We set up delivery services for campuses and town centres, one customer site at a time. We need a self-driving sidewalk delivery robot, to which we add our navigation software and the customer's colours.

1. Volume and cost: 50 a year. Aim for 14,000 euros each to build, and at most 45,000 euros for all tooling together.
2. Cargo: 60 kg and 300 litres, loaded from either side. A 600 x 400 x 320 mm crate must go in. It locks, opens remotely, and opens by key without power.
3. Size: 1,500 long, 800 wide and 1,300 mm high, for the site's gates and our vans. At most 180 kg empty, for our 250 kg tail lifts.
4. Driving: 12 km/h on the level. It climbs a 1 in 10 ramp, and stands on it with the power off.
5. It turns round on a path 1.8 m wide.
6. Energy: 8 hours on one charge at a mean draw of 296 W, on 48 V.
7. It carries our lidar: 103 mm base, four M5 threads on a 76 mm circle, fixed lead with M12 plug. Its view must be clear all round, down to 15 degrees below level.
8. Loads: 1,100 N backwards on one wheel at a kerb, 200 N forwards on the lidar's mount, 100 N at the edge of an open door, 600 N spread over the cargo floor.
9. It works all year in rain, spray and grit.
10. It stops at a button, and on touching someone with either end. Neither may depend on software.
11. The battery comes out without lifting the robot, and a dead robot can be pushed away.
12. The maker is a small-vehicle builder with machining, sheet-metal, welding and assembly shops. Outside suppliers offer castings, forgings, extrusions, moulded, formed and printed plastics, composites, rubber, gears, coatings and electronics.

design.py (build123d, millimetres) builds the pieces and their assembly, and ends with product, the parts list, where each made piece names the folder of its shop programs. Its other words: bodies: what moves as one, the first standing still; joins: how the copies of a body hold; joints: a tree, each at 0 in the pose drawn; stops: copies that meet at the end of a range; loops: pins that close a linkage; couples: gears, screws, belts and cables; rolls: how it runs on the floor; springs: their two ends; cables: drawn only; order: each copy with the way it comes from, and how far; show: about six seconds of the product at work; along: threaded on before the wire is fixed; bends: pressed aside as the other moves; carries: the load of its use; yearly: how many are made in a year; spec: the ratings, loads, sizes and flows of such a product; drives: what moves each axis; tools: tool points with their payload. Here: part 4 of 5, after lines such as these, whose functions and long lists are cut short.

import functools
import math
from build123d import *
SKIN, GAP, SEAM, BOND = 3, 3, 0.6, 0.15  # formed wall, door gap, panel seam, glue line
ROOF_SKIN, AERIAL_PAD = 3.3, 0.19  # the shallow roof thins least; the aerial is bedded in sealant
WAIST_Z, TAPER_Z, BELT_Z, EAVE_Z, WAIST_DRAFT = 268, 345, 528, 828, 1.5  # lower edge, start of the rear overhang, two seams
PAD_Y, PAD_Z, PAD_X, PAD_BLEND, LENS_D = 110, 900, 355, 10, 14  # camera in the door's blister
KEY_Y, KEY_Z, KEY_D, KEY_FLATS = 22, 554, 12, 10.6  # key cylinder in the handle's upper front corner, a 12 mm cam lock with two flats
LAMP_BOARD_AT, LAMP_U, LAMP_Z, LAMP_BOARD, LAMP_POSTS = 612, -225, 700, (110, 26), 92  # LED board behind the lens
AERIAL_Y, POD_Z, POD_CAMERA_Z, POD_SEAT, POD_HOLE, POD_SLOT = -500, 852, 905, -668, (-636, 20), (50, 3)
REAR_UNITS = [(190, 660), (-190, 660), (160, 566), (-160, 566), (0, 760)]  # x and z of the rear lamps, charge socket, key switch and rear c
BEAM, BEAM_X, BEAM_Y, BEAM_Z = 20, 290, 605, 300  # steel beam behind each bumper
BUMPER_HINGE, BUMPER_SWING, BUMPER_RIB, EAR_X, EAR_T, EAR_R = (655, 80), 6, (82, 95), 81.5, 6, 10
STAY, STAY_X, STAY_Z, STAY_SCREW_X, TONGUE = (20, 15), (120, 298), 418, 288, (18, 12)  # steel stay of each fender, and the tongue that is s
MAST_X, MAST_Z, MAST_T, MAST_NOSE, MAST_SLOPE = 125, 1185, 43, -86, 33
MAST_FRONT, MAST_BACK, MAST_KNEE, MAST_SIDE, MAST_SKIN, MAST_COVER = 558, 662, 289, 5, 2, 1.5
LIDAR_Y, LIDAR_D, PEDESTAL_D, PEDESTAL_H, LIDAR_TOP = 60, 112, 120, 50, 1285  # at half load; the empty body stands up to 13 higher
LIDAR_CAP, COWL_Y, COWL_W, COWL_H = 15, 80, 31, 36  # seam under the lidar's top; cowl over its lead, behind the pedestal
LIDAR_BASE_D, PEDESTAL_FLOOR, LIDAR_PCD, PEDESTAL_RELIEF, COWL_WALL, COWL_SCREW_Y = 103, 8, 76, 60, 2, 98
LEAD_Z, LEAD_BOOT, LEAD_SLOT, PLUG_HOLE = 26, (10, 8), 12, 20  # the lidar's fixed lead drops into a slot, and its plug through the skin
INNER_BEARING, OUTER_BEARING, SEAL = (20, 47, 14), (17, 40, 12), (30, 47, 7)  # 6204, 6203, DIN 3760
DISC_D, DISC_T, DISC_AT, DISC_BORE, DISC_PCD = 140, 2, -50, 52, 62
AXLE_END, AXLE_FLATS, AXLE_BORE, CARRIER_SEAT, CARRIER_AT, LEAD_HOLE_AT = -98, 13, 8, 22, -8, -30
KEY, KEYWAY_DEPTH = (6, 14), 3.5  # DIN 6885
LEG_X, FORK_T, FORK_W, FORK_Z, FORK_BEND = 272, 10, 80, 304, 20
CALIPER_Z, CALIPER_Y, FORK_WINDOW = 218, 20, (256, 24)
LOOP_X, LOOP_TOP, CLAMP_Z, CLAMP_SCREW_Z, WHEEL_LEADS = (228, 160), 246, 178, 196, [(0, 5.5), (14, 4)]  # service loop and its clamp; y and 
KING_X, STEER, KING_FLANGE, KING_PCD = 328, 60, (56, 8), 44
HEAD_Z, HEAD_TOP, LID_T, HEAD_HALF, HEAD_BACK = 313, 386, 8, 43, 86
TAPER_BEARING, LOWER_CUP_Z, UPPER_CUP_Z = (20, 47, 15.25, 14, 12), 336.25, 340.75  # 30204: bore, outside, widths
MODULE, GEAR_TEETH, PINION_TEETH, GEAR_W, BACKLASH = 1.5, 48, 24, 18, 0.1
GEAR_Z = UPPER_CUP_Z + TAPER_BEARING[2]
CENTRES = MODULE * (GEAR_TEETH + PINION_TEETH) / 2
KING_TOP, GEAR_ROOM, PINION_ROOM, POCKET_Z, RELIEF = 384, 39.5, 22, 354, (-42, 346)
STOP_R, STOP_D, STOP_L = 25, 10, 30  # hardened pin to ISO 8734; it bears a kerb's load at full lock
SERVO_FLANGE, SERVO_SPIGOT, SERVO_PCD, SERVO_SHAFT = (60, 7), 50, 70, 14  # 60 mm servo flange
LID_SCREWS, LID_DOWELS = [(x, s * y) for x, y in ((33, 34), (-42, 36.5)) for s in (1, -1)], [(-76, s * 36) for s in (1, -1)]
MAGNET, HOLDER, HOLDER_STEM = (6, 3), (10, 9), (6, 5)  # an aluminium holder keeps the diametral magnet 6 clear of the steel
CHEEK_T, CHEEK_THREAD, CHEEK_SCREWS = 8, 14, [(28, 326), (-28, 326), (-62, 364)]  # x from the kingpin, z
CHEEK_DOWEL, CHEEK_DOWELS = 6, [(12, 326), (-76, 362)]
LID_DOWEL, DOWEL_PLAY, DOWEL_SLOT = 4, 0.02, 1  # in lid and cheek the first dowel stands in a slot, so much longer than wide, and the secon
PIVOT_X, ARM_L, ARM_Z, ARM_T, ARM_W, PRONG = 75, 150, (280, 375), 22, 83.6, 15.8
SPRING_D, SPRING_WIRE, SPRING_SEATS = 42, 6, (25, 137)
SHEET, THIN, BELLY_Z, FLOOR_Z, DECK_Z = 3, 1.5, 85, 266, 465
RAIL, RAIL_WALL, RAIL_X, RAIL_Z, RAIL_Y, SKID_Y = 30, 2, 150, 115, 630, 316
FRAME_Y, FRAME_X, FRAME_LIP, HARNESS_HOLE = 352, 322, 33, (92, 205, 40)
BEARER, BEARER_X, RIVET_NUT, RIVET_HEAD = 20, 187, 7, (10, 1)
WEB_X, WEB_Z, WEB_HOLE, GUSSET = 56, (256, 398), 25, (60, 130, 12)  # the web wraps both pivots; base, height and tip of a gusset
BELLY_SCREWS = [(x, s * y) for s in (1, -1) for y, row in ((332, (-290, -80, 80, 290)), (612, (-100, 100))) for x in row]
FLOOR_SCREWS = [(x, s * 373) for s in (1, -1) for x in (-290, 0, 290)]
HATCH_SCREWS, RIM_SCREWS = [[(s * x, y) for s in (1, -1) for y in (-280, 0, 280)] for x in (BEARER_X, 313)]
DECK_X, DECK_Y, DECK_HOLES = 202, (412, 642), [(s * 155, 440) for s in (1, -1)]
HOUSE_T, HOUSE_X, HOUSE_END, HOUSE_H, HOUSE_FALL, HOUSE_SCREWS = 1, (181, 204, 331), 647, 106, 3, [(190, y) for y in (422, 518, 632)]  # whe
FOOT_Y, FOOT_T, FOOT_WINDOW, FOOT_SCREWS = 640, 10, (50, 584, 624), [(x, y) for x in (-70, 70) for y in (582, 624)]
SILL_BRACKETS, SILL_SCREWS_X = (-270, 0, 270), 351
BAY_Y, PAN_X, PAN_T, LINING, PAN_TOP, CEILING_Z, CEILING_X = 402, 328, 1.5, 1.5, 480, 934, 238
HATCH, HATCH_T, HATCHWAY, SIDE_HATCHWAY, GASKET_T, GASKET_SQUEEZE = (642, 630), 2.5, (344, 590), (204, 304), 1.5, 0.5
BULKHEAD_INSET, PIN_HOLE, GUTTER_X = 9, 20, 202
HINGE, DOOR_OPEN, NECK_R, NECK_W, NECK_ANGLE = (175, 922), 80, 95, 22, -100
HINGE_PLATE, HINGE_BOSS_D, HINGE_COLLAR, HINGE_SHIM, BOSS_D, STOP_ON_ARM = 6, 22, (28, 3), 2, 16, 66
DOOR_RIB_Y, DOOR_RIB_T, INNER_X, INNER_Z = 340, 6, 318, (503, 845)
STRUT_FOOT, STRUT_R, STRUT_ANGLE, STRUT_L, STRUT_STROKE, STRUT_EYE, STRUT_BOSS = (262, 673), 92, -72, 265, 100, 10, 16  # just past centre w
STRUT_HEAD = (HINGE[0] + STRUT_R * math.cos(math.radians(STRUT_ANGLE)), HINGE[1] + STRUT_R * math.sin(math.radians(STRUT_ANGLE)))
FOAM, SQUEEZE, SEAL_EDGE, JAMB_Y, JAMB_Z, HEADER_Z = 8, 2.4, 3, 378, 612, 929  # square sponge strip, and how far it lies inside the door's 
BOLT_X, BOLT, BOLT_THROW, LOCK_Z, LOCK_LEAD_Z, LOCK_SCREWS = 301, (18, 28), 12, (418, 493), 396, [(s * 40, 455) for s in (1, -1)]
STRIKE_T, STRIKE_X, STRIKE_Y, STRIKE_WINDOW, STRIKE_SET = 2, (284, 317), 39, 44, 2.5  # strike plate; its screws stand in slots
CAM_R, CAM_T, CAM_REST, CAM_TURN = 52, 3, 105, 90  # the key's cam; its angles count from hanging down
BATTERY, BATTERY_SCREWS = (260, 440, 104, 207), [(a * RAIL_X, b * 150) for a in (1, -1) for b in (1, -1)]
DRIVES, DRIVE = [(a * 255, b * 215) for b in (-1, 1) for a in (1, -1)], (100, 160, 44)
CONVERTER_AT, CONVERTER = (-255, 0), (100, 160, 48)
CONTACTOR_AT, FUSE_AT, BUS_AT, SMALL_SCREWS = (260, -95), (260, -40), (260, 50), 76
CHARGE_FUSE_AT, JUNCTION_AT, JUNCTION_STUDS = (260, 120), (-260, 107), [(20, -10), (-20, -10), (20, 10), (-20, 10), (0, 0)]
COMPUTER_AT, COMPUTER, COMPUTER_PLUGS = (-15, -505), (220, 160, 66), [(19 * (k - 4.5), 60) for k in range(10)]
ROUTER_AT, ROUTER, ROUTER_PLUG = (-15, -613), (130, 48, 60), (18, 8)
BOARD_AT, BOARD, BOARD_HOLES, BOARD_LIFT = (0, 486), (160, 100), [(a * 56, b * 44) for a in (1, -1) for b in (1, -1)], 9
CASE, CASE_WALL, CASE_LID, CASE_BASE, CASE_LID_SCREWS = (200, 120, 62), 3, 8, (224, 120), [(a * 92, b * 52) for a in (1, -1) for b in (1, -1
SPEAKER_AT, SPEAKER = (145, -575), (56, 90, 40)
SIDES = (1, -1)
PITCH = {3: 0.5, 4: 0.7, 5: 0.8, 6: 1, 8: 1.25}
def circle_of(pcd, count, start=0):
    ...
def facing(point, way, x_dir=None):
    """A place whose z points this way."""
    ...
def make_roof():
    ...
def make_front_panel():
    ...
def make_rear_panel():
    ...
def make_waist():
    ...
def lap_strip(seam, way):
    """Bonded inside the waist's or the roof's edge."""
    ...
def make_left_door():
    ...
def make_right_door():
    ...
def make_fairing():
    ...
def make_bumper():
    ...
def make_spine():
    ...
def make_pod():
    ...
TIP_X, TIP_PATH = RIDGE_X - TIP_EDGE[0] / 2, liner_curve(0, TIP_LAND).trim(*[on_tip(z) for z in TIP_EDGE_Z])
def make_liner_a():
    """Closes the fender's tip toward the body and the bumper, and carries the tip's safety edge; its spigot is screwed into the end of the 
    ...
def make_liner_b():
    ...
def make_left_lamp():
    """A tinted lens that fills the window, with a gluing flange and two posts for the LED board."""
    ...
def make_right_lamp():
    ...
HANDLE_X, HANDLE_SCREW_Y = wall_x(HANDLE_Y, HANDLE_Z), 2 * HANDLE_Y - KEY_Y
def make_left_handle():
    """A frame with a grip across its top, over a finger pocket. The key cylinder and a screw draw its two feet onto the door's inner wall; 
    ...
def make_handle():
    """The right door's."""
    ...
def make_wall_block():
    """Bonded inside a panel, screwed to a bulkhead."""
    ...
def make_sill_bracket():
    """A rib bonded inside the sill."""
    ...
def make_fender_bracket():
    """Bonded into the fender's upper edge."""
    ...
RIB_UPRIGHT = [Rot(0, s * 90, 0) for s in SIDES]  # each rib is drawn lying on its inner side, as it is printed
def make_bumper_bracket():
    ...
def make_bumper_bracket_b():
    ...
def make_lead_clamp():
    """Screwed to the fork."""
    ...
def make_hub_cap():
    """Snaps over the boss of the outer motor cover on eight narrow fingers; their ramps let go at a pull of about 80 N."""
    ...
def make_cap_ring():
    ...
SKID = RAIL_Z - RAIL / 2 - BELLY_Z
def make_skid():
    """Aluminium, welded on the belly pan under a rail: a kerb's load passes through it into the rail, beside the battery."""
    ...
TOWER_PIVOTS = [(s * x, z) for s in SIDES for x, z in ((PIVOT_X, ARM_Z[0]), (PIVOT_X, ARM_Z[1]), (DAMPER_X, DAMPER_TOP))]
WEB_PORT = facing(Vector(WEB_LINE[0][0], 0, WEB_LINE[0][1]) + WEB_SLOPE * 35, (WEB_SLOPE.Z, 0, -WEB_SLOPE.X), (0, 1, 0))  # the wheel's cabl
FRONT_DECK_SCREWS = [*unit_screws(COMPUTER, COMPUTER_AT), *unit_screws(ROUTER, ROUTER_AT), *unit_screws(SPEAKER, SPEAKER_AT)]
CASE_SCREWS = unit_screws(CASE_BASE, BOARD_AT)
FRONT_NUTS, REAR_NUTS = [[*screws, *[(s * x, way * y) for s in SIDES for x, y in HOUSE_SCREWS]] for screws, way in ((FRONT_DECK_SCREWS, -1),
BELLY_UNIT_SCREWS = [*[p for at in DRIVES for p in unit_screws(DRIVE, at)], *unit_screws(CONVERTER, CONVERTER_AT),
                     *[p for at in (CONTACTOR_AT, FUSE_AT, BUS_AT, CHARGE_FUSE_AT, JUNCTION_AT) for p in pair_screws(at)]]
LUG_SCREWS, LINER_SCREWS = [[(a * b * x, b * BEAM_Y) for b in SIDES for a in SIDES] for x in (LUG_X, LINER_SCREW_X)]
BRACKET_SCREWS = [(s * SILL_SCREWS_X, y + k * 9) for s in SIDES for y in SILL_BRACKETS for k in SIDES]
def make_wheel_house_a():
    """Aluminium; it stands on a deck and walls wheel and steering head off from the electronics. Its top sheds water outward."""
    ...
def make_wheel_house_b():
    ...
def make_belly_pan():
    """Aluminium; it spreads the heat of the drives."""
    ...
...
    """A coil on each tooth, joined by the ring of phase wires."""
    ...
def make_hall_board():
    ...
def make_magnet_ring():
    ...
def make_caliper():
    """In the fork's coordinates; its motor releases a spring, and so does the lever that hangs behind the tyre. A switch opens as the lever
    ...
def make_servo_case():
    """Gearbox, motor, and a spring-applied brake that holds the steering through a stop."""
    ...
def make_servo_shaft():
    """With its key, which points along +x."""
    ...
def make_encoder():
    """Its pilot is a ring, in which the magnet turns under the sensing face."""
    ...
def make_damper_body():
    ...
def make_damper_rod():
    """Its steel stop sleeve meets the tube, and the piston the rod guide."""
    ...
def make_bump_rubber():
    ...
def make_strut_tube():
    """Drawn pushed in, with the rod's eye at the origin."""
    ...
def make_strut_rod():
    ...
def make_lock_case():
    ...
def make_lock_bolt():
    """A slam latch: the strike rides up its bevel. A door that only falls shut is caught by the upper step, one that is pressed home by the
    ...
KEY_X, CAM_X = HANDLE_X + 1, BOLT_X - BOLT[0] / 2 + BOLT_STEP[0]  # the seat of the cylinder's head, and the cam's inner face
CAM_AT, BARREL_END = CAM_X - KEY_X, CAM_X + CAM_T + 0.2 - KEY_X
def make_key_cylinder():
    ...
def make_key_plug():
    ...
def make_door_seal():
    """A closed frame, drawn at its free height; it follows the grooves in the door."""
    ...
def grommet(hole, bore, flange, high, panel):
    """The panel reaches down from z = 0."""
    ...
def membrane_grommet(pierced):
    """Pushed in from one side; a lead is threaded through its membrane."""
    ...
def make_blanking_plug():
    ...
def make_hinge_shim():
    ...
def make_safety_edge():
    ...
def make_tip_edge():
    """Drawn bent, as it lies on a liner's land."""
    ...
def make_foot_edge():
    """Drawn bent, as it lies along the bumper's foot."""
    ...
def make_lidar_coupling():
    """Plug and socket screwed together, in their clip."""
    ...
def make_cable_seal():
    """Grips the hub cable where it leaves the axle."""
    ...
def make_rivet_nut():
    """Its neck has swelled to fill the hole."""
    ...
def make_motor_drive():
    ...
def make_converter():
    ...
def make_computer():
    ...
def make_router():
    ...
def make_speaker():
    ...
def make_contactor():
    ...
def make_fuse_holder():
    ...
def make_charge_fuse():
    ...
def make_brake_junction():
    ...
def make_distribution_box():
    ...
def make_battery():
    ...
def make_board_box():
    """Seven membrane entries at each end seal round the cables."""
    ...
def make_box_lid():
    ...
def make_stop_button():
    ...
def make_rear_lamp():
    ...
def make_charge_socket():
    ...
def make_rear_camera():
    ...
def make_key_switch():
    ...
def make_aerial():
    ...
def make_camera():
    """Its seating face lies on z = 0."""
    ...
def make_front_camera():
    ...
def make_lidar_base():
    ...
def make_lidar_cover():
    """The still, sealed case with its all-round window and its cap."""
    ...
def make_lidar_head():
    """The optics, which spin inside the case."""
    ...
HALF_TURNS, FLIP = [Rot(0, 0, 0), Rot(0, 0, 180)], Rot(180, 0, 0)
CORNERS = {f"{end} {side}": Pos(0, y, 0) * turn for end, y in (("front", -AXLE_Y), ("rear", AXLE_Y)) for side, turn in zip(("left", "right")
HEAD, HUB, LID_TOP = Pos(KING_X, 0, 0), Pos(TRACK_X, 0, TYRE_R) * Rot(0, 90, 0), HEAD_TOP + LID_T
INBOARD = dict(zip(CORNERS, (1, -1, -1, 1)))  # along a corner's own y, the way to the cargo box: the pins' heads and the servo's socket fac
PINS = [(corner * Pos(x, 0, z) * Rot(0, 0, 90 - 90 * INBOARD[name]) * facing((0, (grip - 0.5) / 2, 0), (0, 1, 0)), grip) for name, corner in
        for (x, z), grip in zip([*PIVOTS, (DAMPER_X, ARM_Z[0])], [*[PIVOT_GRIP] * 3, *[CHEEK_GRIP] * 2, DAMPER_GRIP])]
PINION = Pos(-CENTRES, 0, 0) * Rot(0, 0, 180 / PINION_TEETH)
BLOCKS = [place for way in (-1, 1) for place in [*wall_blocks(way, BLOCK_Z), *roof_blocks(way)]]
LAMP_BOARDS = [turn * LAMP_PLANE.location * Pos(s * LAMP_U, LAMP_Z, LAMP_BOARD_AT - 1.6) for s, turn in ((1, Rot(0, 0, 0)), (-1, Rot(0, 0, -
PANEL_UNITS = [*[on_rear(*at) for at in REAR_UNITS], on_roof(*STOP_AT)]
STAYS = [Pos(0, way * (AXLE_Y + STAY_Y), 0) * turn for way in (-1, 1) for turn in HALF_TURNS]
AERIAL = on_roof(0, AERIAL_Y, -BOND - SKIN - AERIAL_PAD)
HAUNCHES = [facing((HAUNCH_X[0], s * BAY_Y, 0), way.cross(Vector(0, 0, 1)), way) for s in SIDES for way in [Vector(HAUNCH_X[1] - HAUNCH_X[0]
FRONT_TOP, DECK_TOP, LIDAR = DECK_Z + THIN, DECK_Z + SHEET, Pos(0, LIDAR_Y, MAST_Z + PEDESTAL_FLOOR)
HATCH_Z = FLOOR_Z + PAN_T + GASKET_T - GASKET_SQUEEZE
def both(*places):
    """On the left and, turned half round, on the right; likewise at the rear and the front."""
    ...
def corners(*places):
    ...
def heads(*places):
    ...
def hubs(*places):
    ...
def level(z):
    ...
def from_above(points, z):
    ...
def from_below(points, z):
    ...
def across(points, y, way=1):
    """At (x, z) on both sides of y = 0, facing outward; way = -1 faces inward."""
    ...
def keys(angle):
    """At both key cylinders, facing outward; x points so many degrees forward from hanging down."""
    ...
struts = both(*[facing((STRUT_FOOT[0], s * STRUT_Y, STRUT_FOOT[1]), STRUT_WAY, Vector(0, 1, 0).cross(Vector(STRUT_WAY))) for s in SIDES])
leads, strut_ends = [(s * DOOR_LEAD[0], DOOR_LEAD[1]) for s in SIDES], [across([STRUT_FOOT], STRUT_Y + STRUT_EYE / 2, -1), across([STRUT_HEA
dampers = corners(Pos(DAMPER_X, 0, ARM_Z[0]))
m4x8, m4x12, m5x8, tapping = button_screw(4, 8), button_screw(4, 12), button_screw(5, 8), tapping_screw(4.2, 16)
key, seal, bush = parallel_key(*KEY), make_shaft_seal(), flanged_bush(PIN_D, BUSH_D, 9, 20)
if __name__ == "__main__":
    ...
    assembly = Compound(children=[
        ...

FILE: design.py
        *[*both(*[facing((s * HARNESS_HOLE[0], FRAME_Y, HARNESS_HOLE[1]), (0, -1, 0)) for s in SIDES]), *[Pos(x, -y, FRONT_TOP) for x, y in DECK_HOLES]] * grommet(HARNESS_HOLE[2], 32, 48, 2.2, THIN),  # Grommet
        *from_above(DECK_HOLES, DECK_TOP) * grommet(HARNESS_HOLE[2], 32, 48, 2.2, SHEET),  # Rear deck grommet
        *corners(WEB_PORT * level(THIN / 2)) * grommet(WEB_HOLE, 19, 31, 2, THIN),  # Web grommet
        *[*[facing((x, -BAY_Y, z), (0, 1, 0)) for x, z in leads], *both(facing((PAN_X, 0, LOCK_LEAD_Z), (1, 0, 0)))] * membrane_grommet(3),  # Lead grommet
        *[*[facing((x, BAY_Y, z), (0, -1, 0)) for x, z in leads], *both(*across([STRUT_HEAD], BAY_Y, -1))] * membrane_grommet(0),  # Blind grommet
        *across(TOWER_PIVOTS, BAY_Y, -1) * make_blanking_plug(),  # Blanking plug
        *[*from_above(HATCH_SCREWS, FLOOR_Z), *from_above(BATTERY_SCREWS, RAIL_Z + RAIL / 2), *from_below(LUG_SCREWS, BEAM_Z - BEAM / 2), *[stay * Pos(STAY_SCREW_X, 0, STAY_Z) * FLIP for stay in STAYS]] * make_rivet_nut(),  # Rivet nut
        Location() * make_belly_pan(),  # Belly pan-1
        *[Pos(s * RAIL_X, 0, BELLY_Z + SKID / 2) for s in SIDES] * make_skid(),  # Skid
        *from_above(BELLY_SCREWS, BELLY_Z + THIN) * clinch_nut(5),  # Belly nut
        *from_below(FLOOR_SCREWS, FLOOR_Z - THIN) * clinch_nut(6),  # Floor nut
        *from_below(FOOT_SCREWS, DECK_Z) * clinch_nut(6),  # Foot nut
        *from_below([*FRONT_NUTS, *REAR_NUTS], DECK_Z) * clinch_nut(4),  # Deck nut
        *from_below(BELLY_UNIT_SCREWS, BELLY_Z - SHEET) * clinch_nut(4),  # Power unit nut
        *from_below(BELLY_SCREWS, BELLY_Z - SHEET) * m5x8,  # Belly screw
        Location() * make_battery(),  # Battery-1
        *from_above(BATTERY_SCREWS, RAIL_Z + RAIL / 2 + RIVET_HEAD[1] + 4) * cap_screw(5, 20),  # Battery screw
        *from_above(DRIVES, BELLY_Z) * make_motor_drive(),  # Motor drive
        Pos(*CONVERTER_AT, BELLY_Z) * make_converter(),  # Converter-1
        Pos(*CONTACTOR_AT, BELLY_Z) * make_contactor(),  # Contactor-1
        Pos(*FUSE_AT, BELLY_Z) * make_fuse_holder(),  # Main fuse-1
        Pos(*BUS_AT, BELLY_Z) * make_distribution_box(),  # Distribution box-1
        Pos(*CHARGE_FUSE_AT, BELLY_Z) * make_charge_fuse(),  # Charge fuse-1
        Pos(*JUNCTION_AT, BELLY_Z) * make_brake_junction(),  # Brake junction-1
        *from_above(BELLY_UNIT_SCREWS, BELLY_Z + 3) * m4x8,  # Power unit screw
        Pos(*COMPUTER_AT, FRONT_TOP) * make_computer(),  # Computer-1
        Pos(*ROUTER_AT, FRONT_TOP) * make_router(),  # Router-1
        Pos(*SPEAKER_AT, FRONT_TOP) * make_speaker(),  # Speaker-1
        *[*from_above(FRONT_DECK_SCREWS, FRONT_TOP + 3), *from_above(CASE_SCREWS, DECK_TOP + CASE_WALL)] * m4x8,  # Deck screw
        Pos(*BOARD_AT, DECK_TOP) * make_board_box(),  # Board box-1
        Pos(*BOARD_AT, DECK_TOP + BOARD_LIFT) * make_control_board(),  # Control board-1
        *[Pos(*BOARD_AT) * place for place in from_above(BOARD_HOLES, DECK_TOP + BOARD_LIFT + 1.6)] * cap_screw(3, 6),  # Board screw
        Pos(*BOARD_AT, DECK_TOP + CASE[2]) * make_box_lid(),  # Box lid-1
        *[Pos(*BOARD_AT) * place for place in from_above(CASE_LID_SCREWS, DECK_TOP + CASE[2] + CASE_LID)] * cap_screw(4, 14),  # Box screw
        *[level(DECK_TOP), level(FRONT_TOP) * HALF_TURNS[1]] * make_wheel_house_a(),  # Wheel house A
        *[level(FRONT_TOP), level(DECK_TOP) * HALF_TURNS[1]] * make_wheel_house_b(),  # Wheel house B
        *[*from_above(FRONT_NUTS[len(FRONT_DECK_SCREWS):], FRONT_TOP + HOUSE_T), *from_above(REAR_NUTS[len(CASE_SCREWS):], DECK_TOP + HOUSE_T)] * m4x8,  # House screw
        *corners(*[Pos(PIVOT_X, 0, z) for z in ARM_Z]) * make_wishbone(),  # Wishbone
        *corners(*[place for z in ARM_Z for place in across([(PIVOT_X, z), (PIVOT_X + ARM_L, z)], ARM_W / 2)]) * bush,  # Arm bush
        *[pin for pin, grip in PINS if grip == PIVOT_GRIP] * make_pivot_pin(),  # Pivot pin
        *[pin for pin, grip in PINS if grip == CHEEK_GRIP] * make_cheek_pin(),  # Cheek pin
        *[pin for pin, grip in PINS if grip == DAMPER_GRIP] * make_damper_pin(),  # Damper pin
        *[pin * level(-grip - CLIP[1] + 0.025) for pin, grip in PINS] * make_e_clip(),  # E-clip
        *dampers * make_damper_body(),  # Damper
        *dampers * make_damper_rod(),  # Damper rod
        *dampers * make_bump_rubber(),  # Bump rubber
        *[damper * level(SPRING_SEATS[0]) for damper in dampers] * make_coil_spring(),  # Coil spring
        *heads(level(0)) * make_steering_housing(),  # Steering housing
        *heads(level(HEAD_TOP)) * make_steering_lid(),  # Steering lid
        *heads(*from_above(LID_DOWELS, HEAD_TOP - 8)) * make_dowel(LID_DOWEL, 14),  # Lid dowel
        *heads(*from_above(LID_SCREWS, LID_TOP)) * cap_screw(5, 16),  # Lid screw
        *heads(*[Pos(0, s * (HEAD_HALF + CHEEK_T / 2), 0) for s in SIDES]) * make_cheek(),  # Cheek
        *heads(*across(CHEEK_SCREWS, HEAD_HALF + CHEEK_T)) * button_screw(6, 20),  # Cheek screw
        *heads(*across(CHEEK_DOWELS, HEAD_HALF - CHEEK_T)) * make_dowel(CHEEK_DOWEL, 2 * CHEEK_T),  # Cheek dowel
        *heads(level(LOWER_CUP_Z) * FLIP, level(UPPER_CUP_Z)) * make_bearing_cup(),  # Bearing cup
        *heads(level(LOWER_CUP_Z) * FLIP, level(UPPER_CUP_Z)) * make_bearing_cone(),  # Bearing cone
        *heads(level(HEAD_Z)) * seal,  # Kingpin seal
        *heads(level(FORK_Z)) * make_kingpin(),  # Kingpin
        *heads(*[facing((s * (10 - KEYWAY_DEPTH), 0, FORK_Z + KING_KEY), (s, 0, 0), (0, 0, 1)) for s in SIDES]) * key,  # Kingpin key
        *heads(level(GEAR_Z)) * make_steering_gear(),  # Steering gear
        *heads(Pos(STOP_R, 0, HEAD_TOP + 4 - STOP_L)) * make_dowel(STOP_D, STOP_L),  # Stop pin
        *heads(level(GEAR_Z + GEAR_W)) * hex_nut(16, 24, 8),  # Kingpin nut
        *heads(level(KING_TOP)) * make_magnet_holder(),  # Magnet holder
        *heads(level(KING_TOP + HOLDER[1] - MAGNET[1])) * make_dowel(*MAGNET),  # Encoder magnet
        *heads(level(LID_TOP)) * make_encoder(),  # Encoder
        *heads(*from_above(ENCODER_SCREWS, LID_TOP + 3)) * cap_screw(3, 10),  # Encoder screw
        *[corner * HEAD * Pos(-CENTRES, 0, LID_TOP) * Rot(0, 0, -90 * INBOARD[name]) for name, corner in CORNERS.items()] * make_servo_case(),  # Steering servo
        *heads(PINION * level(LID_TOP)) * make_servo_shaft(),  # Servo shaft
        *heads(*from_above(SERVO_SCREWS, LID_TOP + SERVO_FLANGE[1])) * cap_screw(5, 14),  # Servo screw
        *heads(PINION * level(GEAR_Z)) * make_steering_pinion(),  # Steering pinion
        *heads(level(0)) * make_fork(),  # Fork
        *heads(*from_below(circle_of(KING_PCD, 4, 45), FORK_Z - FORK_T)) * button_screw(6, 16),  # Fork screw
        *heads(level(0)) * make_caliper(),  # Brake caliper
        *corners(*[facing((LEG_X, s * CALIPER_Y, CALIPER_Z), (-1, 0, 0)) for s in SIDES]) * cap_screw(6, 20),  # Caliper screw
        *corners(level(0)) * make_lead_clamp(),  # Lead clamp
        *corners(facing((LEG_X - 7, 0, CLAMP_SCREW_Z), (-1, 0, 0))) * cap_screw(5, 16),  # Clamp screw
        *hubs(level(0)) * make_axle(),  # Axle
        *hubs(level(LEG_FACE - FORK_T) * FLIP) * make_washer(),  # Axle washer
        *hubs(level(LEG_FACE - FORK_T - 3) * FLIP) * hex_nut(16, 24, 8),  # Axle nut
        *hubs(level(AXLE_END)) * make_cable_seal(),  # Cable seal
        *hubs(level(0)) * make_seal_sleeve(),  # Seal sleeve
        *hubs(facing((0, CARRIER_SEAT / 2 - KEYWAY_DEPTH, AXLE_KEY), (0, 1, 0), (0, 0, 1))) * key,  # Axle key
        *hubs(Rot(0, 0, 90)) * make_stator_carrier(),  # Stator carrier
        *hubs(level(0)) * make_stator_core(),  # Stator core
        *hubs(level(0)) * make_winding(),  # Winding
        *hubs(level(0)) * make_hall_board(),  # Hall board
        *hubs(level(0)) * make_magnet_ring(),  # Magnet ring
        *hubs(level(INNER_AT)) * bearing_ring(INNER_BEARING, False),  # Inboard inner ring
        *hubs(level(INNER_AT)) * bearing_ring(INNER_BEARING, True),  # Inboard outer ring
        *hubs(level(WEB)) * bearing_ring(OUTER_BEARING, False),  # Outboard inner ring
        *hubs(level(WEB)) * bearing_ring(OUTER_BEARING, True),  # Outboard outer ring
        *hubs(level(SEAL_AT - SEAL[2])) * seal,  # Hub seal
        *hubs(level(0)) * make_rim(),  # Rim
        *hubs(level(0)) * make_tyre(),  # Tyre
        *hubs(level(0)) * make_inner_cover(),  # Inner cover
        *hubs(level(0)) * make_outer_cover(),  # Outer cover
        *hubs(*from_above(COVER_SCREWS, COVER_FACE), *from_below(COVER_SCREWS, -COVER_FACE)) * m4x12,  # Cover screw
        *hubs(level(DISC_AT - DISC_T)) * make_brake_disc(),  # Brake disc
        *hubs(*from_below(DISC_SCREWS, DISC_AT - DISC_T)) * button_screw(4, 10),  # Disc screw
        *hubs(level(0)) * make_hub_cap(),  # Hub cap
        *hubs(level(0)) * make_cap_ring(),  # Cap ring
        Location() * make_cargo_pan(),  # Cargo pan-1
        *both(Pos(0, BAY_Y, 0)) * make_bulkhead(),  # Bulkhead
        level(CEILING_Z) * make_ceiling(),  # Ceiling-1
        *both(Pos(GUTTER_X, 0, 0)) * make_gutter_wall(),  # Gutter wall
        *from_above(FLOOR_SCREWS, FLOOR_Z + PAN_T) * button_screw(6, 8),  # Floor screw
        *from_below(RIM_SCREWS, FLOOR_Z) * clinch_nut(5),  # Rim nut
        level(FLOOR_Z + PAN_T) * make_hatch_gasket(),  # Hatch gasket-1
        level(HATCH_Z) * make_battery_hatch(),  # Battery hatch-1
        *from_above(HATCH_SCREWS, HATCH_Z + HATCH_T) * button_screw(5, 20),  # Hatch screw
        *from_above(RIM_SCREWS, HATCH_Z + HATCH_T) * button_screw(5, 10),  # Rim screw
        *both(level(PAN_TOP)) * make_sill(),  # Sill
        *both(*HAUNCHES) * make_haunch(),  # Haunch

        *both(*[Pos(0, s * (BAY_Y + JAMB_Y) / 2, 0) for s in SIDES]) * make_jamb(),  # Jamb
        *both(Pos(CEILING_X, 0, 0)) * make_header(),  # Header
        *both(*[Pos(0, s * (PLATE_BACK - HINGE_PLATE / 2), 0) for s in SIDES]) * make_hinge_plate(),  # Hinge plate
        *both(*across([HINGE], PLATE_BACK - HINGE_BOSS_L)) * make_hinge_boss(),  # Hinge boss
        *both(*across([DOOR_STOP], PLATE_BACK)) * make_door_stop(),  # Door stop
        *both(*strut_ends[0]) * make_foot_boss(),  # Foot boss
        *both(*strut_ends[1]) * make_strut_boss(),  # Strut boss
        *both(*across([HINGE], PLATE_BACK - HINGE_BOSS_L, -1)) * flanged_bush(8, 10, 10, 15),  # Hinge bush
        *both(*across([HINGE], DOOR_RIB_Y + DOOR_RIB_T)) * make_hinge_shim(),  # Hinge shim
        *both(*across([HINGE], DOOR_RIB_Y + DOOR_RIB_T)) * shoulder_screw(8, HINGE_SHOULDER, 6, 11, (13, 5.5)),  # Hinge screw
        *both(*across([HINGE], DOOR_RIB_Y, -1)) * hex_nut(6, 10, 3),  # Hinge nut
        *both(*strut_ends[0], *strut_ends[1]) * shoulder_screw(6, STRUT_EYE, 5, 9.5, (10, 4.5)),  # Strut screw
        *struts * make_strut_tube(),  # Gas strut
        *struts * make_strut_rod(),  # Strut rod
        *HALF_TURNS * make_lock_case(),  # Door lock
        *HALF_TURNS * make_lock_bolt(),  # Lock bolt
        *both(*[facing((PAN_X, *at), (1, 0, 0)) for at in LOCK_SCREWS]) * clinch_nut(4),  # Pan nut
        *both(*[facing((PAN_X - PAN_T - 3, *at), (-1, 0, 0)) for at in LOCK_SCREWS]) * m4x8,  # Lock screw
        *HALF_TURNS * make_door_seal(),  # Door seal
        Location() * make_left_door(),  # Left door-1
        Location() * make_right_door(),  # Right door-1
        *both(*[Pos(0, s * (DOOR_RIB_Y + DOOR_RIB_T / 2), 0) for s in SIDES]) * make_door_rib(),  # Door rib
        *both(*[Pos(0, s * RIB_FLANGE_Y, 0) for s in SIDES]) * make_rib_flange(),  # Rib flange
        *HALF_TURNS * make_door_panel(),  # Door panel
        *HALF_TURNS * make_lower_door_rail(),  # Lower door rail
        *HALF_TURNS * make_upper_door_rail(),  # Upper door rail
        *HALF_TURNS * make_lower_bead(),  # Lower bead
        *HALF_TURNS * make_upper_bead(),  # Upper bead
        *both(level(INNER_Z[0] - STRIKE_T)) * make_strike_plate(),  # Strike plate
        *both(*from_above(STRIKE_SCREWS, INNER_Z[0] + LINING)) * clinch_nut(4),  # Strike nut
        *both(*from_below(STRIKE_SCREWS, INNER_Z[0] - STRIKE_T)) * m4x8,  # Strike screw
        Location() * make_left_handle(),  # Left handle-1
        Location() * make_handle(),  # Handle-1
        *[facing((s * (INNER_X - LINING), HANDLE_SCREW_Y, KEY_Z), (-s, 0, 0)) for s in SIDES] * tapping,  # Handle screw
        *keys(CAM_REST - CAM_TURN / 2) * make_key_cylinder(),  # Key cylinder
        *[key_ * level(INNER_X - LINING - KEY_X) * FLIP for key_ in keys(0)] * hex_nut(KEY_D, 15, 2.8),  # Cylinder nut
        *keys(CAM_REST) * make_key_plug(),  # Key plug
        *[key_ * level(CAM_AT) for key_ in keys(CAM_REST)] * make_key_cam(),  # Key cam
        *[key_ * level(CAM_AT) * FLIP for key_ in keys(CAM_REST)] * hex_nut(5, 8, 2.7),  # Cam nut
        *[facing((s * (PAD_X - SKIN - 0.05), PAD_Y, PAD_Z), (s, 0, 0)) for s in SIDES] * make_camera(),  # Side camera
        Location() * make_waist(),  # Waist-1
        Location() * make_front_panel(),  # Front panel-1
        Location() * make_rear_panel(),  # Rear panel-1
        Location() * make_roof(),  # Roof-1
        Location() * lap_strip(BELT_Z, -1),  # Front belt strip-1
        Location() * lap_strip(BELT_Z, 1),  # Rear belt strip-1
        Location() * lap_strip(EAVE_Z, -1),  # Front eave strip-1
        Location() * lap_strip(EAVE_Z, 1),  # Rear eave strip-1
        *BLOCKS * make_wall_block(),  # Wall block
        *[block * facing((0, -PAN_T, 0), (0, -1, 0)) for block in BLOCKS] * tapping,  # Block screw
        Location() * make_spine(),  # Spine-1
        Location() * make_pod(),  # Pod-1
        facing((0, POD_SEAT, POD_CAMERA_Z), (0, -1, 0)) * make_front_camera(),  # Front camera-1
        AERIAL * make_aerial(),  # Aerial-1
        AERIAL * level(-ROOF_SKIN - BOND - SKIN - AERIAL_PAD) * FLIP * hex_nut(12, 15, 2.8),  # Aerial nut-1
        Location() * make_left_lamp(),  # Left lamp-1
        Location() * make_right_lamp(),  # Right lamp-1
        *LAMP_BOARDS * make_lamp_board(),  # Lamp board
        *[board * Pos(s * LAMP_POSTS / 2, 0, 0) * FLIP for board in LAMP_BOARDS for s in SIDES] * tapping_screw(2.9, 9.5),  # Lamp screw
        *PANEL_UNITS[:2] * make_rear_lamp(),  # Rear lamp
        PANEL_UNITS[2] * make_charge_socket(),  # Charge socket-1
        PANEL_UNITS[3] * make_key_switch(),  # Key switch-1
        PANEL_UNITS[4] * make_rear_camera(),  # Rear camera-1
        PANEL_UNITS[5] * make_stop_button(),  # Stop button-1
        *[unit * level(-wall_ - 0.03) * FLIP for unit, wall_ in zip(PANEL_UNITS, [*[SKIN] * len(REAR_UNITS), ROOF_SKIN])] * hex_nut(22, 27, 3),  # Panel nut
        *[Pos(s * (MAST_X - MAST_SIDE / 2), 0, 0) for s in SIDES] * make_mast_side(),  # Mast side
        Location() * make_mast_skin(),  # Mast skin-1
        Pos(0, MAST_FRONT + 9, 0) * make_mast_web(),  # Mast web-1
        *bar_places() * make_mast_bar(),  # Mast bar
        level(DECK_TOP) * make_mast_foot(),  # Mast foot-1
        *from_above(FOOT_SCREWS, FOOT_TOP) * cap_screw(6, 20),  # Foot screw
        Location() * make_mast_cover(),  # Mast cover-1
        *cover_screws() * m4x8,  # Mast screw
        Pos(0, LIDAR_Y, MAST_Z) * make_pedestal(),  # Pedestal-1
        Pos(0, LIDAR_Y, MAST_Z) * make_cable_cowl(),  # Cable cowl-1
        Pos(0, LIDAR_Y + COWL_SCREW_Y, MAST_Z - MAST_SKIN) * FLIP * tapping_screw(2.9, 9.5),  # Cowl screw-1
        Pos(0, LIDAR_Y + COWL_Y, MAST_Z) * grommet(PLUG_HOLE, 6, 26, 2, MAST_SKIN),  # Mast grommet-1
        Location() * make_lidar_coupling(),  # Lidar coupling-1
        LIDAR * make_lidar_base(),  # Lidar-1
        LIDAR * make_lidar_cover(),  # Lidar cover-1
        LIDAR * make_lidar_head(),  # Lidar head-1
        *[LIDAR * place for place in from_below(circle_of(LIDAR_PCD, 4, 45), -PEDESTAL_FLOOR - MAST_SKIN)] * cap_screw(5, 20),  # Lidar screw
        *HALF_TURNS * make_foot_edge(),  # Foot edge
        *HALF_TURNS * make_bumper(),  # Bumper
        *both(RIB_UPRIGHT[0]) * make_bumper_bracket(),  # Bumper bracket
        *both(RIB_UPRIGHT[1]) * make_bumper_bracket_b(),  # Bumper bracket B
        *both(*[facing((s * EAR_X, *BUMPER_HINGE), (s, 0, 0)) for s in SIDES]) * shoulder_screw(8, 16, 6, 11, (13, 5.5)),  # Bumper pivot
        *both(Pos(0, BEAM_Y + BEAM / 2, BEAM_Z)) * make_safety_edge(),  # Safety edge
        *from_below(LUG_SCREWS, BEAM_Z - BEAM / 2 - RIVET_HEAD[1]) * cap_screw(5, 12),  # Lug screw
        *HALF_TURNS * make_fairing(),  # Fairing
        *HALF_TURNS * make_liner_a(),  # Liner A
        *HALF_TURNS * make_liner_b(),  # Liner B
        *both(*[Pos(s * TIP_X, 0, 0) for s in SIDES]) * make_tip_edge(),  # Tip edge
        *both(*[Pos(0, y, 0) for y in SILL_BRACKETS]) * make_sill_bracket(),  # Sill bracket
        *STAYS * make_fender_bracket(),  # Fender bracket
        *[stay * Pos(STAY_SCREW_X, 0, STAY_Z - RIVET_HEAD[1] - TONGUE[1]) * FLIP for stay in STAYS] * button_screw(5, 25),  # Fender screw
        *from_below(LINER_SCREWS, BEAM_Z - BEAM / 2) * tapping,  # Liner screw
        *from_below(BRACKET_SCREWS, BELLY_Z - SHEET) * tapping,  # Bracket screw
    ])


# ================================================================ Product
STEEL, ALU, BENT_ALU = "structural steel S355", "aluminium 6061-T6", "aluminium 5052-H32"
SILVER, DARK, BLACK, MAST_GREY = "#dcdde0 paint", "#3b3c3f plastic", "#1c1c1e plastic", "#38393c paint"
UP, DOWN, FORWARD, BACK = [0, 0, 1], [0, 0, -1], [0, -1, 0], [0, 1, 0]


def names(name, count, group=0):
    """The copies of one corner, door or end, where each has so many."""
    return [f"{name}-{group * count + k + 1}" for k in range(count)]


def made(material, finish, *pieces):
    return {name: {"folder": name.lower().replace(" ", "_"), "material": material, "finish": finish} for name in pieces}


def standard(size, *pieces, **more):
    return {name: {"bought": size, **more} for name in pieces}


def unit(name, material, finish, grams, **more):
    return {"bought": name, "material": material, "finish": finish, "grams": grams, **more}


def thread(male, d, start, end, pitch=None):
    return {"male": male, "d": d, "pitch": pitch or PITCH[d], "from": list(start), "to": list(end)}


def put(copies, way, travel, **more):
    return {"put": copies if isinstance(copies, list) else [copies], "from": list(way), "travel": travel, **more}


def led_in(copies, *moves):
    return {"put": copies, "path": [list(move) for move in moves]}


def group(name, first, *steps):
    return {"group": name, "steps": [{"put": first if isinstance(first, list) else [first]}, *steps]}


def point(place, *at):
    return [round(v, 3) for v in (place * Pos(*at)).position]


def way_of(place, *way):
    return [round(v, 4) for v in (place * Pos(*way)).position - place.position]


PANEL_THREAD = [thread(True, 22, (0, 0, 0), (0, 0, -16), 1.5)]
COIL_OVER, HUB_MOTOR = "coil-over damper 165 mm, stroke 26, spring 36 N/mm, 130 free and 112 fitted, with steel stop sleeve and bump rubber", "frameless outer-rotor hub motor 182 x 30, 48 V 350 W, 14 N m, Hall sensors"
SERVO, TAPER = "servo gearmotor 60 mm flange, 48 V 100 W, planetary 50:1, 11 N m, with a spring-applied motor brake 0.32 N m, released by 12 V 4 W", "taper roller bearing 30204, 20 x 47 x 15.25"
STRUT, LOCK = "gas spring 6/15 with eyes 10 thick, stroke 100, length 265, 80 N", "slam latch with a bevelled two-step bolt, spring 12 N, drawn by a gear motor 12 V 6 W, throw 12, with door sensor"
SCANNER, CAM_LOCK = "sealed 16-beam lidar, its optics spun inside by a brushless motor, 12 V 9 W, Ethernet, fixed lead with M12 plug", "weatherproof key cam lock M12 x 50, double-D barrel 10.6 across flats, quarter turn, keyed alike"
PIECES = {
    **made(STEEL, "black paint", "Rail", "Bearer", "Bay frame", "End plate", "Tower", "Tower web", "Gusset", "Front deck", "Rear deck", "Fork", "Bumper beam", "Beam post", "Fender stay"),
    **made("alloy steel 42CrMo4", "blackened steel", "Kingpin", "Axle", "Steering gear", "Steering pinion"),  # cut from pre-hardened bar
    **made("stainless steel 303", "stainless steel", "Pivot pin", "Cheek pin", "Damper pin", "Seal sleeve"),
    **made("stainless steel 420", "stainless steel", "Brake disc"),
    **made("stainless steel 304", "stainless steel", "Strike plate", "Key cam"),
    **made(ALU, "aluminium", "Wishbone", "Steering housing", "Steering lid", "Cheek", "Stator carrier", "Rim", "Inner cover", "Outer cover"),
    **made(ALU, "aluminium", "Hinge plate", "Hinge boss", "Foot boss", "Strut boss", "Door stop", "Door rib", "Magnet holder", "Skid"),
    **made(BENT_ALU, "aluminium", "Belly pan", "Cargo pan", "Bulkhead", "Ceiling", "Battery hatch", "Sill", "Haunch", "Jamb", "Header", "Door panel", "Lower door rail", "Upper door rail"),
    **made(BENT_ALU, "aluminium", "Rib flange", "Gutter wall", "Wheel house A", "Wheel house B"),
    **made(BENT_ALU, MAST_GREY, "Mast side", "Mast skin", "Mast cover", "Mast foot", "Mast web"),
    **made(ALU, MAST_GREY, "Mast bar", "Pedestal"),
    **made("ASA", SILVER, "Roof", "Front panel", "Rear panel", "Waist", "Left door", "Right door"),
    **made("ASA", DARK, "Fairing", "Bumper", "Spine", "Wall block", "Sill bracket", "Bumper bracket", "Fender bracket"),
    **made("PA12", DARK, "Liner A", "Liner B", "Hub cap", "Lead clamp", "Cable cowl"),
    **made("PA12", BLACK, "Pod", "Handle", "Left handle"),
    **made("foam", "black rubber", "Hatch gasket"),
    **made("PA12", "#e2621b plastic", "Cap ring"),
    **made("PETG", "#3c4250 plastic", "Left lamp", "Right lamp"),
    **made("FR4", "green", "Control board", "Lamp board"),
    **made(STEEL, "black paint", "Bumper ear"), **made("ASA", DARK, "Bumper bracket B"),
    **standard("ISO7380 M4x8", "Power unit screw", "Deck screw", "Lock screw", "Mast screw", "House screw", "Strike screw"),
    **standard("ISO7380 M5x10", "Rim screw"), **standard("ISO7380 M5x25", "Fender screw"), **standard("ISO4762 M4x14", "Box screw"), **standard("ISO4762 M5x12", "Lug screw"),
    **standard("ISO7380 M4x10", "Disc screw"), **standard("ISO7380 M4x12", "Cover screw"), **standard("ISO7380 M5x8", "Belly screw"),
    **standard("ISO7380 M5x20", "Hatch screw"), **standard("ISO7380 M6x8", "Floor screw"), **standard("ISO7380 M6x20", "Cheek screw"),
    **standard("ISO7380 M6x16", "Fork screw"), **standard("ISO4762 M3x6", "Board screw"), **standard("ISO4762 M3x10", "Encoder screw"),
    **standard("ISO4762 M5x14", "Servo screw"), **standard("ISO4762 M5x16", "Lid screw", "Clamp screw"), **standard("ISO4762 M5x20", "Lidar screw", "Battery screw"),
    **standard("ISO4762 M6x20", "Caliper screw", "Foot screw"), **standard("ISO4035 M6", "Hinge nut"), **standard("ISO4035 M5", "Cam nut"),
    **standard("CLINCH M4", "Deck nut", "Power unit nut", "Pan nut", "Strike nut"), **standard("CLINCH M5", "Belly nut", "Rim nut"), **standard("CLINCH M6", "Floor nut", "Foot nut"),
    **standard("TAPPING 4.2x16", "Block screw", "Bracket screw", "Liner screw", "Handle screw"), **standard("TAPPING 2.9x9.5", "Lamp screw", "Cowl screw"),
    **standard("ISO4035 M16x1.5", "Kingpin nut", "Axle nut"), **standard("ISO7089 M16", "Axle washer"), **standard("DIN6799 10", "E-clip"),
    **standard("ISO2338 4x14", "Lid dowel"), **standard("ISO2338 6x16", "Cheek dowel"),
    "Encoder magnet": unit("neodymium disc magnet 6 x 3, N35H, diametrally magnetised", "neodymium", "nickel", 0.6),
    **standard("BEARING 6204", "Inboard inner ring", "Inboard outer ring"), **standard("BEARING 6203", "Outboard inner ring", "Outboard outer ring"),
    "Stop pin": unit("hardened dowel pin 10 m6 x 30, steel, ISO 8734", "hardened steel, 60 HRC", "ground steel", 18.5),
    "Bearing cup": unit(TAPER, "bearing steel 100Cr6", "ground steel", 40),
    "Bearing cone": unit(TAPER, "bearing steel 100Cr6", "ground steel", 80),
    **dict.fromkeys(("Kingpin seal", "Hub seal"), unit("rotary shaft seal 30 x 47 x 7, type A, nbr", "rubber", "black rubber", 16)),
    **dict.fromkeys(("Kingpin key", "Axle key"), unit("parallel key DIN6885 A 6 x 6 x 14, steel C45", "steel C45", "bright steel", 3.6)),
    "Arm bush": unit("flanged plain bush 12 x 14 x 9, flange 20, plastic", "filled pa6 with solid lubricant", "dark grey plastic", 0.8),
    "Hinge bush": unit("flanged plain bush 8 x 10 x 10, flange 15, plastic", "filled pa6 with solid lubricant", "dark grey plastic", 0.6),
    "Hinge screw": unit("shoulder screw 8 x 30, M6, ISO 7379, 12.9", "alloy steel 12.9", "blackened steel", 19, threads=[thread(True, 6, (0, 0, 0), (0, 0, -11))]),
    "Bumper pivot": unit("shoulder screw 8 x 16, M6, ISO 7379, stainless", "stainless steel", "stainless steel", 13, threads=[thread(True, 6, (0, 0, 0), (0, 0, -11))]),
    "Strut screw": unit("shoulder screw 6 x 10, M5, ISO 7379, 12.9", "alloy steel 12.9", "blackened steel", 6, threads=[thread(True, 5, (0, 0, 0), (0, 0, -9.5))]),
    "Hinge shim": unit("shim rings 8 x 14, DIN 988, stainless, packed as needed", "stainless steel", "stainless steel", 1.6),
    "Board box": unit("junction box 200 x 120 x 70, IP66, with 14 membrane cable entries and brass inserts", "PC", "light grey plastic", 270,
                      threads=[thread(False, d, (*at, z), (*at, z - 2 * d)) for places, z, d in ((CASE_LID_SCREWS, CASE[2], 4), (BOARD_HOLES, BOARD_LIFT, 3)) for at in places]),
    "Box lid": unit("lid 200 x 120 for the IP66 junction box, with foamed-in gasket", "PC", "light grey plastic", 110),
    "Panel nut": unit("thin panel nut M22x1.5, hexagon 27, 3 thick, brass", "brass", "nickel", 7, threads=[thread(False, 22, (0, 0, 0), (0, 0, 3), 1.5)]),
    **dict.fromkeys(("Aerial nut", "Cylinder nut"), unit("thin panel nut M12x1.5, hexagon 15, 2.8 thick, brass", "brass", "nickel", 2, threads=[thread(False, 12, (0, 0, 0), (0, 0, 2.8), 1.5)])),
    "Grommet": unit("rubber grommet for a 40 mm hole, 40 x 32, 1.5 mm panel", "rubber", "black rubber", 6.9, flexible=True),
    "Rear deck grommet": unit("rubber grommet for a 40 mm hole, 40 x 32, 3 mm panel", "rubber", "black rubber", 7.5, flexible=True),
    "Web grommet": unit("rubber grommet for a 25 mm hole, 25 x 19, 1.5 mm panel", "rubber", "black rubber", 3, flexible=True),
    "Mast grommet": unit("slit rubber grommet for a 20 mm hole, 20 x 6, 2 mm panel", "rubber", "black rubber", 3, flexible=True),
    "Lidar coupling": unit("sealed M12 plug and in-line socket, 8 poles, in a self-adhesive clip", "PA6", "black plastic", 30),
    **dict.fromkeys(("Lead grommet", "Blind grommet"), unit("push-in membrane grommet, hole 12, panel 1.5", "rubber", "black rubber", 0.8)),
    "Blanking plug": unit("push-in blanking plug, hole 20, panel 1.5", "rubber", "black rubber", 1.2),
    "Cable seal": unit("rubber sealing sleeve with collar, for a 5.5 cable in an 8 bore", "rubber", "black rubber", 0.6),
    "Rivet nut": unit("blind rivet nut M5, flat head, sheet 0.5-3, steel", "zinc steel", "zinc steel", 2, threads=[thread(False, 5, (0, 0, -6.5), (0, 0, -12))]),
    "Tyre": unit("solid tyre 11 x 3.3 for an 8 inch split rim", "rubber", "black rubber", 1900),
    "Stator core": unit(HUB_MOTOR, "laminated silicon steel", "steel", 2000),
    "Winding": unit(HUB_MOTOR, "copper", "copper", 850),
    "Hall board": unit(HUB_MOTOR, "glass-epoxy board", "green", 8),
    "Magnet ring": unit(HUB_MOTOR, "steel ring with neodymium magnets", "nickel", 900),
    "Brake caliper": unit("spring-applied disc brake caliper, released by 12 V 8 W or by its latching hand lever, with a sealed, positively opening lever switch 1 A, 40 N m on a 140 disc", "aluminium", "black paint", 270,
                          threads=[thread(False, 6, (LEG_X + FORK_T - KING_X, s * CALIPER_Y, CALIPER_Z), (LEG_X + FORK_T - KING_X + 14, s * CALIPER_Y, CALIPER_Z)) for s in SIDES]),
    "Steering servo": unit(SERVO, "aluminium and steel", "black paint", 1370),
    "Servo shaft": unit(SERVO, "steel", "bright steel", 80),
    "Encoder": unit("absolute magnetic shaft encoder 14 bit, 5 V, sealed", "aluminium", "black paint", 18),
    "Damper": unit(COIL_OVER, "aluminium", "black paint", 170),
    "Damper rod": unit(COIL_OVER, "steel", "chrome", 150),
    "Bump rubber": unit(COIL_OVER, "rubber", "black rubber", 15),
    "Coil spring": unit(COIL_OVER, "spring steel", "red paint", 340),
    "Gas strut": unit(STRUT, "mild steel S235", "black paint", 70),
    "Strut rod": unit(STRUT, "steel C35", "chrome", 36),
    "Door lock": unit(LOCK, "PA6-GF30", "black plastic", 190),
    "Lock bolt": unit(LOCK, "zinc", "chrome", 110),
    "Key cylinder": unit(CAM_LOCK, "zinc", "black paint", 24, threads=[thread(True, KEY_D, (0, 0, 0), (0, 0, BARREL_END), 1.5)]),
    "Key plug": unit(CAM_LOCK, "brass", "chrome", 20, threads=[thread(True, 5, (0, 0, CAM_AT), (0, 0, CAM_AT - 6))]),
    "Upper bead": unit("elastic polyurethane panel adhesive, bead 14 wide", "rubber", "black rubber", 140),
    "Lower bead": unit("elastic polyurethane panel adhesive, bead 14 wide", "rubber", "black rubber", 45),
    **dict.fromkeys(("Front belt strip", "Rear belt strip", "Front eave strip", "Rear eave strip"), unit("extruded ABS strip 24 x 2, from the roll", "ABS", "black plastic", 55)),
    "Safety edge": unit("self-adhesive hollow safety edge 15 x 40 x 200, normally closed contact chain 24 V 0.1 A, trips at 25 N and 3 mm, overtravel 21, sealed", "rubber", "black rubber", 60),
    "Tip edge": unit("self-adhesive hollow safety edge 30 x 14 x 370, normally closed contact chain 24 V 0.1 A, trips at 25 N and 2 mm, overtravel 7, sealed", "rubber", "#3b3c3f plastic", 85),
    "Foot edge": unit("self-adhesive hollow safety edge 30 x 14 x 500, normally closed contact chain 24 V 0.1 A, trips at 25 N and 2 mm, overtravel 7, sealed", "rubber", "#3b3c3f plastic", 115),
    "Door seal": unit("self-adhesive soft EPDM sponge strip 8 x 8, 5 kPa, joined to a frame", "foam", "black rubber", 20),
    "Battery": unit("lithium-ion battery 13S 48 V 80 Ah, 100 A, of 208 cells 21 x 70, with BMS, protection and thermistor, sealed case and plugs, two carrying handles", "aluminium case with cells", "dark blue paint", 22000),
    "Motor drive": unit("two-axis brushless servo drive 48 V, 25 A peak each, CAN, inputs for safe torque off and for forward and reverse enable, brake line looped through to its motor socket, inrush limiter, sealed", "aluminium", "aluminium", 620),
    "Converter": unit("DC-DC converter 48 V to 12 V 25 A, fused, sealed", "aluminium", "aluminium", 700),
    "Contactor": unit("sealed DC contactor 48 V 150 A, coil 12 V, with mirror contact", "PA6-GF30", "black plastic", 330),
    "Main fuse": unit("fuse 100 A 58 V in a sealed bolt-down holder with booted studs", "PA6-GF30", "black plastic", 90),
    "Charge fuse": unit("sealed charge guard 58 V: fuse 25 A and ideal blocking diode", "PA6-GF30", "black plastic", 80),
    "Brake junction": unit("sealed junction block 12 V 4 A, one inlet and four outlets of four poles, two in parallel and two in series", "PA6-GF30", "black plastic", 70),
    "Distribution box": unit("sealed distribution box 48 V 150 A with six fused two-pole outlets", "PA6-GF30", "black plastic", 260),
    "Computer": unit("sealed fanless vehicle computer 12 V 60 W, with inertial unit and satellite receiver", "aluminium", "dark grey paint", 2300),
    "Router": unit("sealed 4G and Wi-Fi router 12 V 6 W", "aluminium", "dark grey paint", 380),
    "Speaker": unit("boxed speaker 8 ohm 5 W, waterproof, with a grille and a gasket at its mouth", "ABS", "black plastic", 130),
    "Lidar": unit(SCANNER, "aluminium", "black paint", 450, threads=[thread(False, 5, (*at, 0), (*at, 12)) for at in circle_of(LIDAR_PCD, 4, 45)]),
    "Lidar cover": unit(SCANNER, "aluminium and polycarbonate", "#b9bbbe paint", 170),
    "Lidar head": unit(SCANNER, "aluminium", "black paint", 250),
    "Rear camera": unit("sealed wide-angle camera 2 MP, 12 V over coax, 22 mm", "aluminium", "black paint", 28, threads=PANEL_THREAD),
    **dict.fromkeys(("Side camera", "Front camera"), unit("sealed wide-angle camera 2 MP, 12 V over coax", "aluminium", "black paint", 22)),
    "Aerial": unit("satellite puck aerial, M12 stud", "ASA", "black plastic", 110, threads=[thread(True, 12, (0, 0, 0), (0, 0, -20), 1.5)]),
    "Rear lamp": unit("red LED marker lamp 12 V 1 W, 22 mm", "PC", "#b01818 plastic", 25, threads=PANEL_THREAD),
    "Charge socket": unit("sealed charge socket 58 V 30 A with cap, 22 mm", "PA6-GF30", "black plastic", 35, threads=PANEL_THREAD),
    "Key switch": unit("sealed key switch push, off, run, with spring return from push to off, break before make, three poles, 60 V 5 A, 22 mm", "zinc", "chrome", 50, threads=PANEL_THREAD),
    "Stop button": unit("emergency stop button 22 mm, two normally closed contacts", "PA6", "#d8281e plastic", 45, threads=PANEL_THREAD),
}
PIECES["Kingpin"]["threads"] = [thread(True, 16, (0, 0, KING_NUT + 0.5), (0, 0, KING_TOP - FORK_Z), 1.5)]
PIECES["Axle"]["threads"] = [thread(True, 16, (0, 0, AXLE_END), (0, 0, LEG_FACE - 4), 1.5)]
# Every screw and nut that goes into metal is set with thread locker; the hub covers and the steering lid are bedded in flange sealant,
# and each harness is sealed into its grommet with putty
BODIES, JOINS, JOINTS, STOPS, LOOPS, COUPLES, SPRINGS, BENDS, MOTORS, ORDER = {"frame": []}, [], [], [], [], [], [], [], [], []


def join(how, copies, *hosts):
    JOINS.extend([copy, host, how] for copy in ([copies] if isinstance(copies, str) else copies) for host in hosts)


def joint(name, kind, on, at, axis, **more):
    JOINTS.append({"name": name, "type": kind, "on": on, "moves": name, "at": at, "axis": axis, **more})


# ---- Chassis and power
join("weld", [*names("Bay frame", 2), *names("End plate", 2), *names("Tower", 4)], *names("Rail", 2))
join("weld", names("Bearer", 2), *names("Bay frame", 2))
for number in range(2):
    frame, plate, bearer, rail = [f"{name}-{number + 1}" for name in ("Bay frame", "End plate", "Bearer", "Rail")]
    belly_nuts, floor_nuts = names("Belly nut", 6, number), names("Floor nut", 3, number)
    join("press", [*belly_nuts[:4], *floor_nuts], frame)
    join("press", belly_nuts[4:], plate)
    join("crimp", names("Rivet nut", 3, number), bearer)  # a rivet nut's neck folds to a collar behind the wall
    join("crimp", names("Rivet nut", 2, number + 3), rail)
    join("weld", names("Tower web", 2, number), *names("Tower", 2, number))
    join("weld", names("Gusset", 2, number), frame)
    join("weld", [f"{piece}-{k}" for piece in ("Gusset", "Beam post") for k in (number + 1, 4 - number)], rail)
    join("weld", names("Beam post", 2, number), f"Bumper beam-{number + 1}")
    join("weld", names("Bumper ear", 2, number), plate)
    join("crimp", names("Rivet nut", 2, number + 5), f"Bumper beam-{number + 1}")
    join("glue", f"Safety edge-{number + 1}", f"Bumper beam-{number + 1}")
    join("weld", names("Fender stay", 2, number), ("Tower-2", "Tower-3")[number])
    ORDER += [group(f"frame {number + 1}", frame, put(belly_nuts[:4], UP, 5), put(floor_nuts, DOWN, 5)), group(f"end {number + 1}", plate, put(belly_nuts[4:], UP, 5), put(names("Bumper ear", 2, number), (BACK, FORWARD)[number], 20))]
RIVET_NUTS = names("Rivet nut", len(HATCH_SCREWS) + len(BATTERY_SCREWS) + len(LUG_SCREWS) + len(STAYS))
for nut, stay in zip(RIVET_NUTS[-4:], names("Fender stay", 4)):
    join("crimp", nut, stay)
join("weld", names("Skid", 2), "Belly pan-1")
join("weld", names("Tower", 2, 0), "Front deck-1")
join("weld", [*names("Tower", 2, 1), *names("Gusset", 2, 2)], "Rear deck-1")
join("weld", names("Gusset", 2, 2), "Tower-3")
DECK_NUTS = names("Deck nut", len(FRONT_NUTS) + len(REAR_NUTS))
for name, host, nuts, more in (("front deck", "Front deck-1", DECK_NUTS[:len(FRONT_NUTS)], []), ("rear deck", "Rear deck-1", [*DECK_NUTS[len(FRONT_NUTS):], *names("Foot nut", len(FOOT_SCREWS))], []),
                               ("belly", "Belly pan-1", names("Power unit nut", len(BELLY_UNIT_SCREWS)), [put(names("Skid", 2), UP, 20)])):
    join("press", nuts, host)
    ORDER.append(group(name, host, *more, put(nuts, DOWN, 5)))

ORDER += [{"put": names("Rail", 2)}, put("@frame 1", BACK, 320), put("@frame 2", FORWARD, 320), put("@end 1", BACK, 40), put("@end 2", FORWARD, 40),
          put([*names("Bearer", 2), *names("Tower", 4)], UP, 30), put(names("Gusset", 2, 0), BACK, 40), put(names("Gusset", 2, 1), FORWARD, 40), put(names("Tower web", 4), UP, 340),
          put("@front deck", UP, 30), put("@rear deck", UP, 30), put(names("Gusset", 2, 2), BACK, 90),
          *[step for k, way in enumerate((BACK, FORWARD)) for step in (led_in(names("Beam post", 2, k), (0, 0, 12), (0, 70 * way[1], 0)), put(f"Bumper beam-{k + 1}", way, 40), put(names("Fender stay", 2, 1 - k), way, 120))],
          put(names("Grommet", 2, 0), FORWARD, 10), put(names("Grommet", 2, 1), BACK, 10),
          put([*names("Grommet", 2, 2), *names("Rear deck grommet", 2), *RIVET_NUTS[:-8]], UP, 14), put(RIVET_NUTS[-4:], DOWN, 14),
          *[led_in(nuts, (0, 0, -20), (0, 80 * way, 0)) for nuts, way in ((RIVET_NUTS[-8:-6], 1), (RIVET_NUTS[-6:-4], -1))],
          *[put(name, way_of(place, 0, 0, 1), 8) for name, place in zip(names("Web grommet", 4), corners(WEB_PORT))],
          put("@belly", DOWN, 20), put(names("Belly screw", len(BELLY_SCREWS)), DOWN, 12),
          put([*names("Motor drive", 4), "Converter-1", "Contactor-1", "Main fuse-1", "Distribution box-1", "Charge fuse-1", "Brake junction-1"], UP, 200), put(names("Power unit screw", len(BELLY_UNIT_SCREWS)), UP, 12),
          put("Battery-1", UP, 200), put(names("Battery screw", 4), UP, 24)]
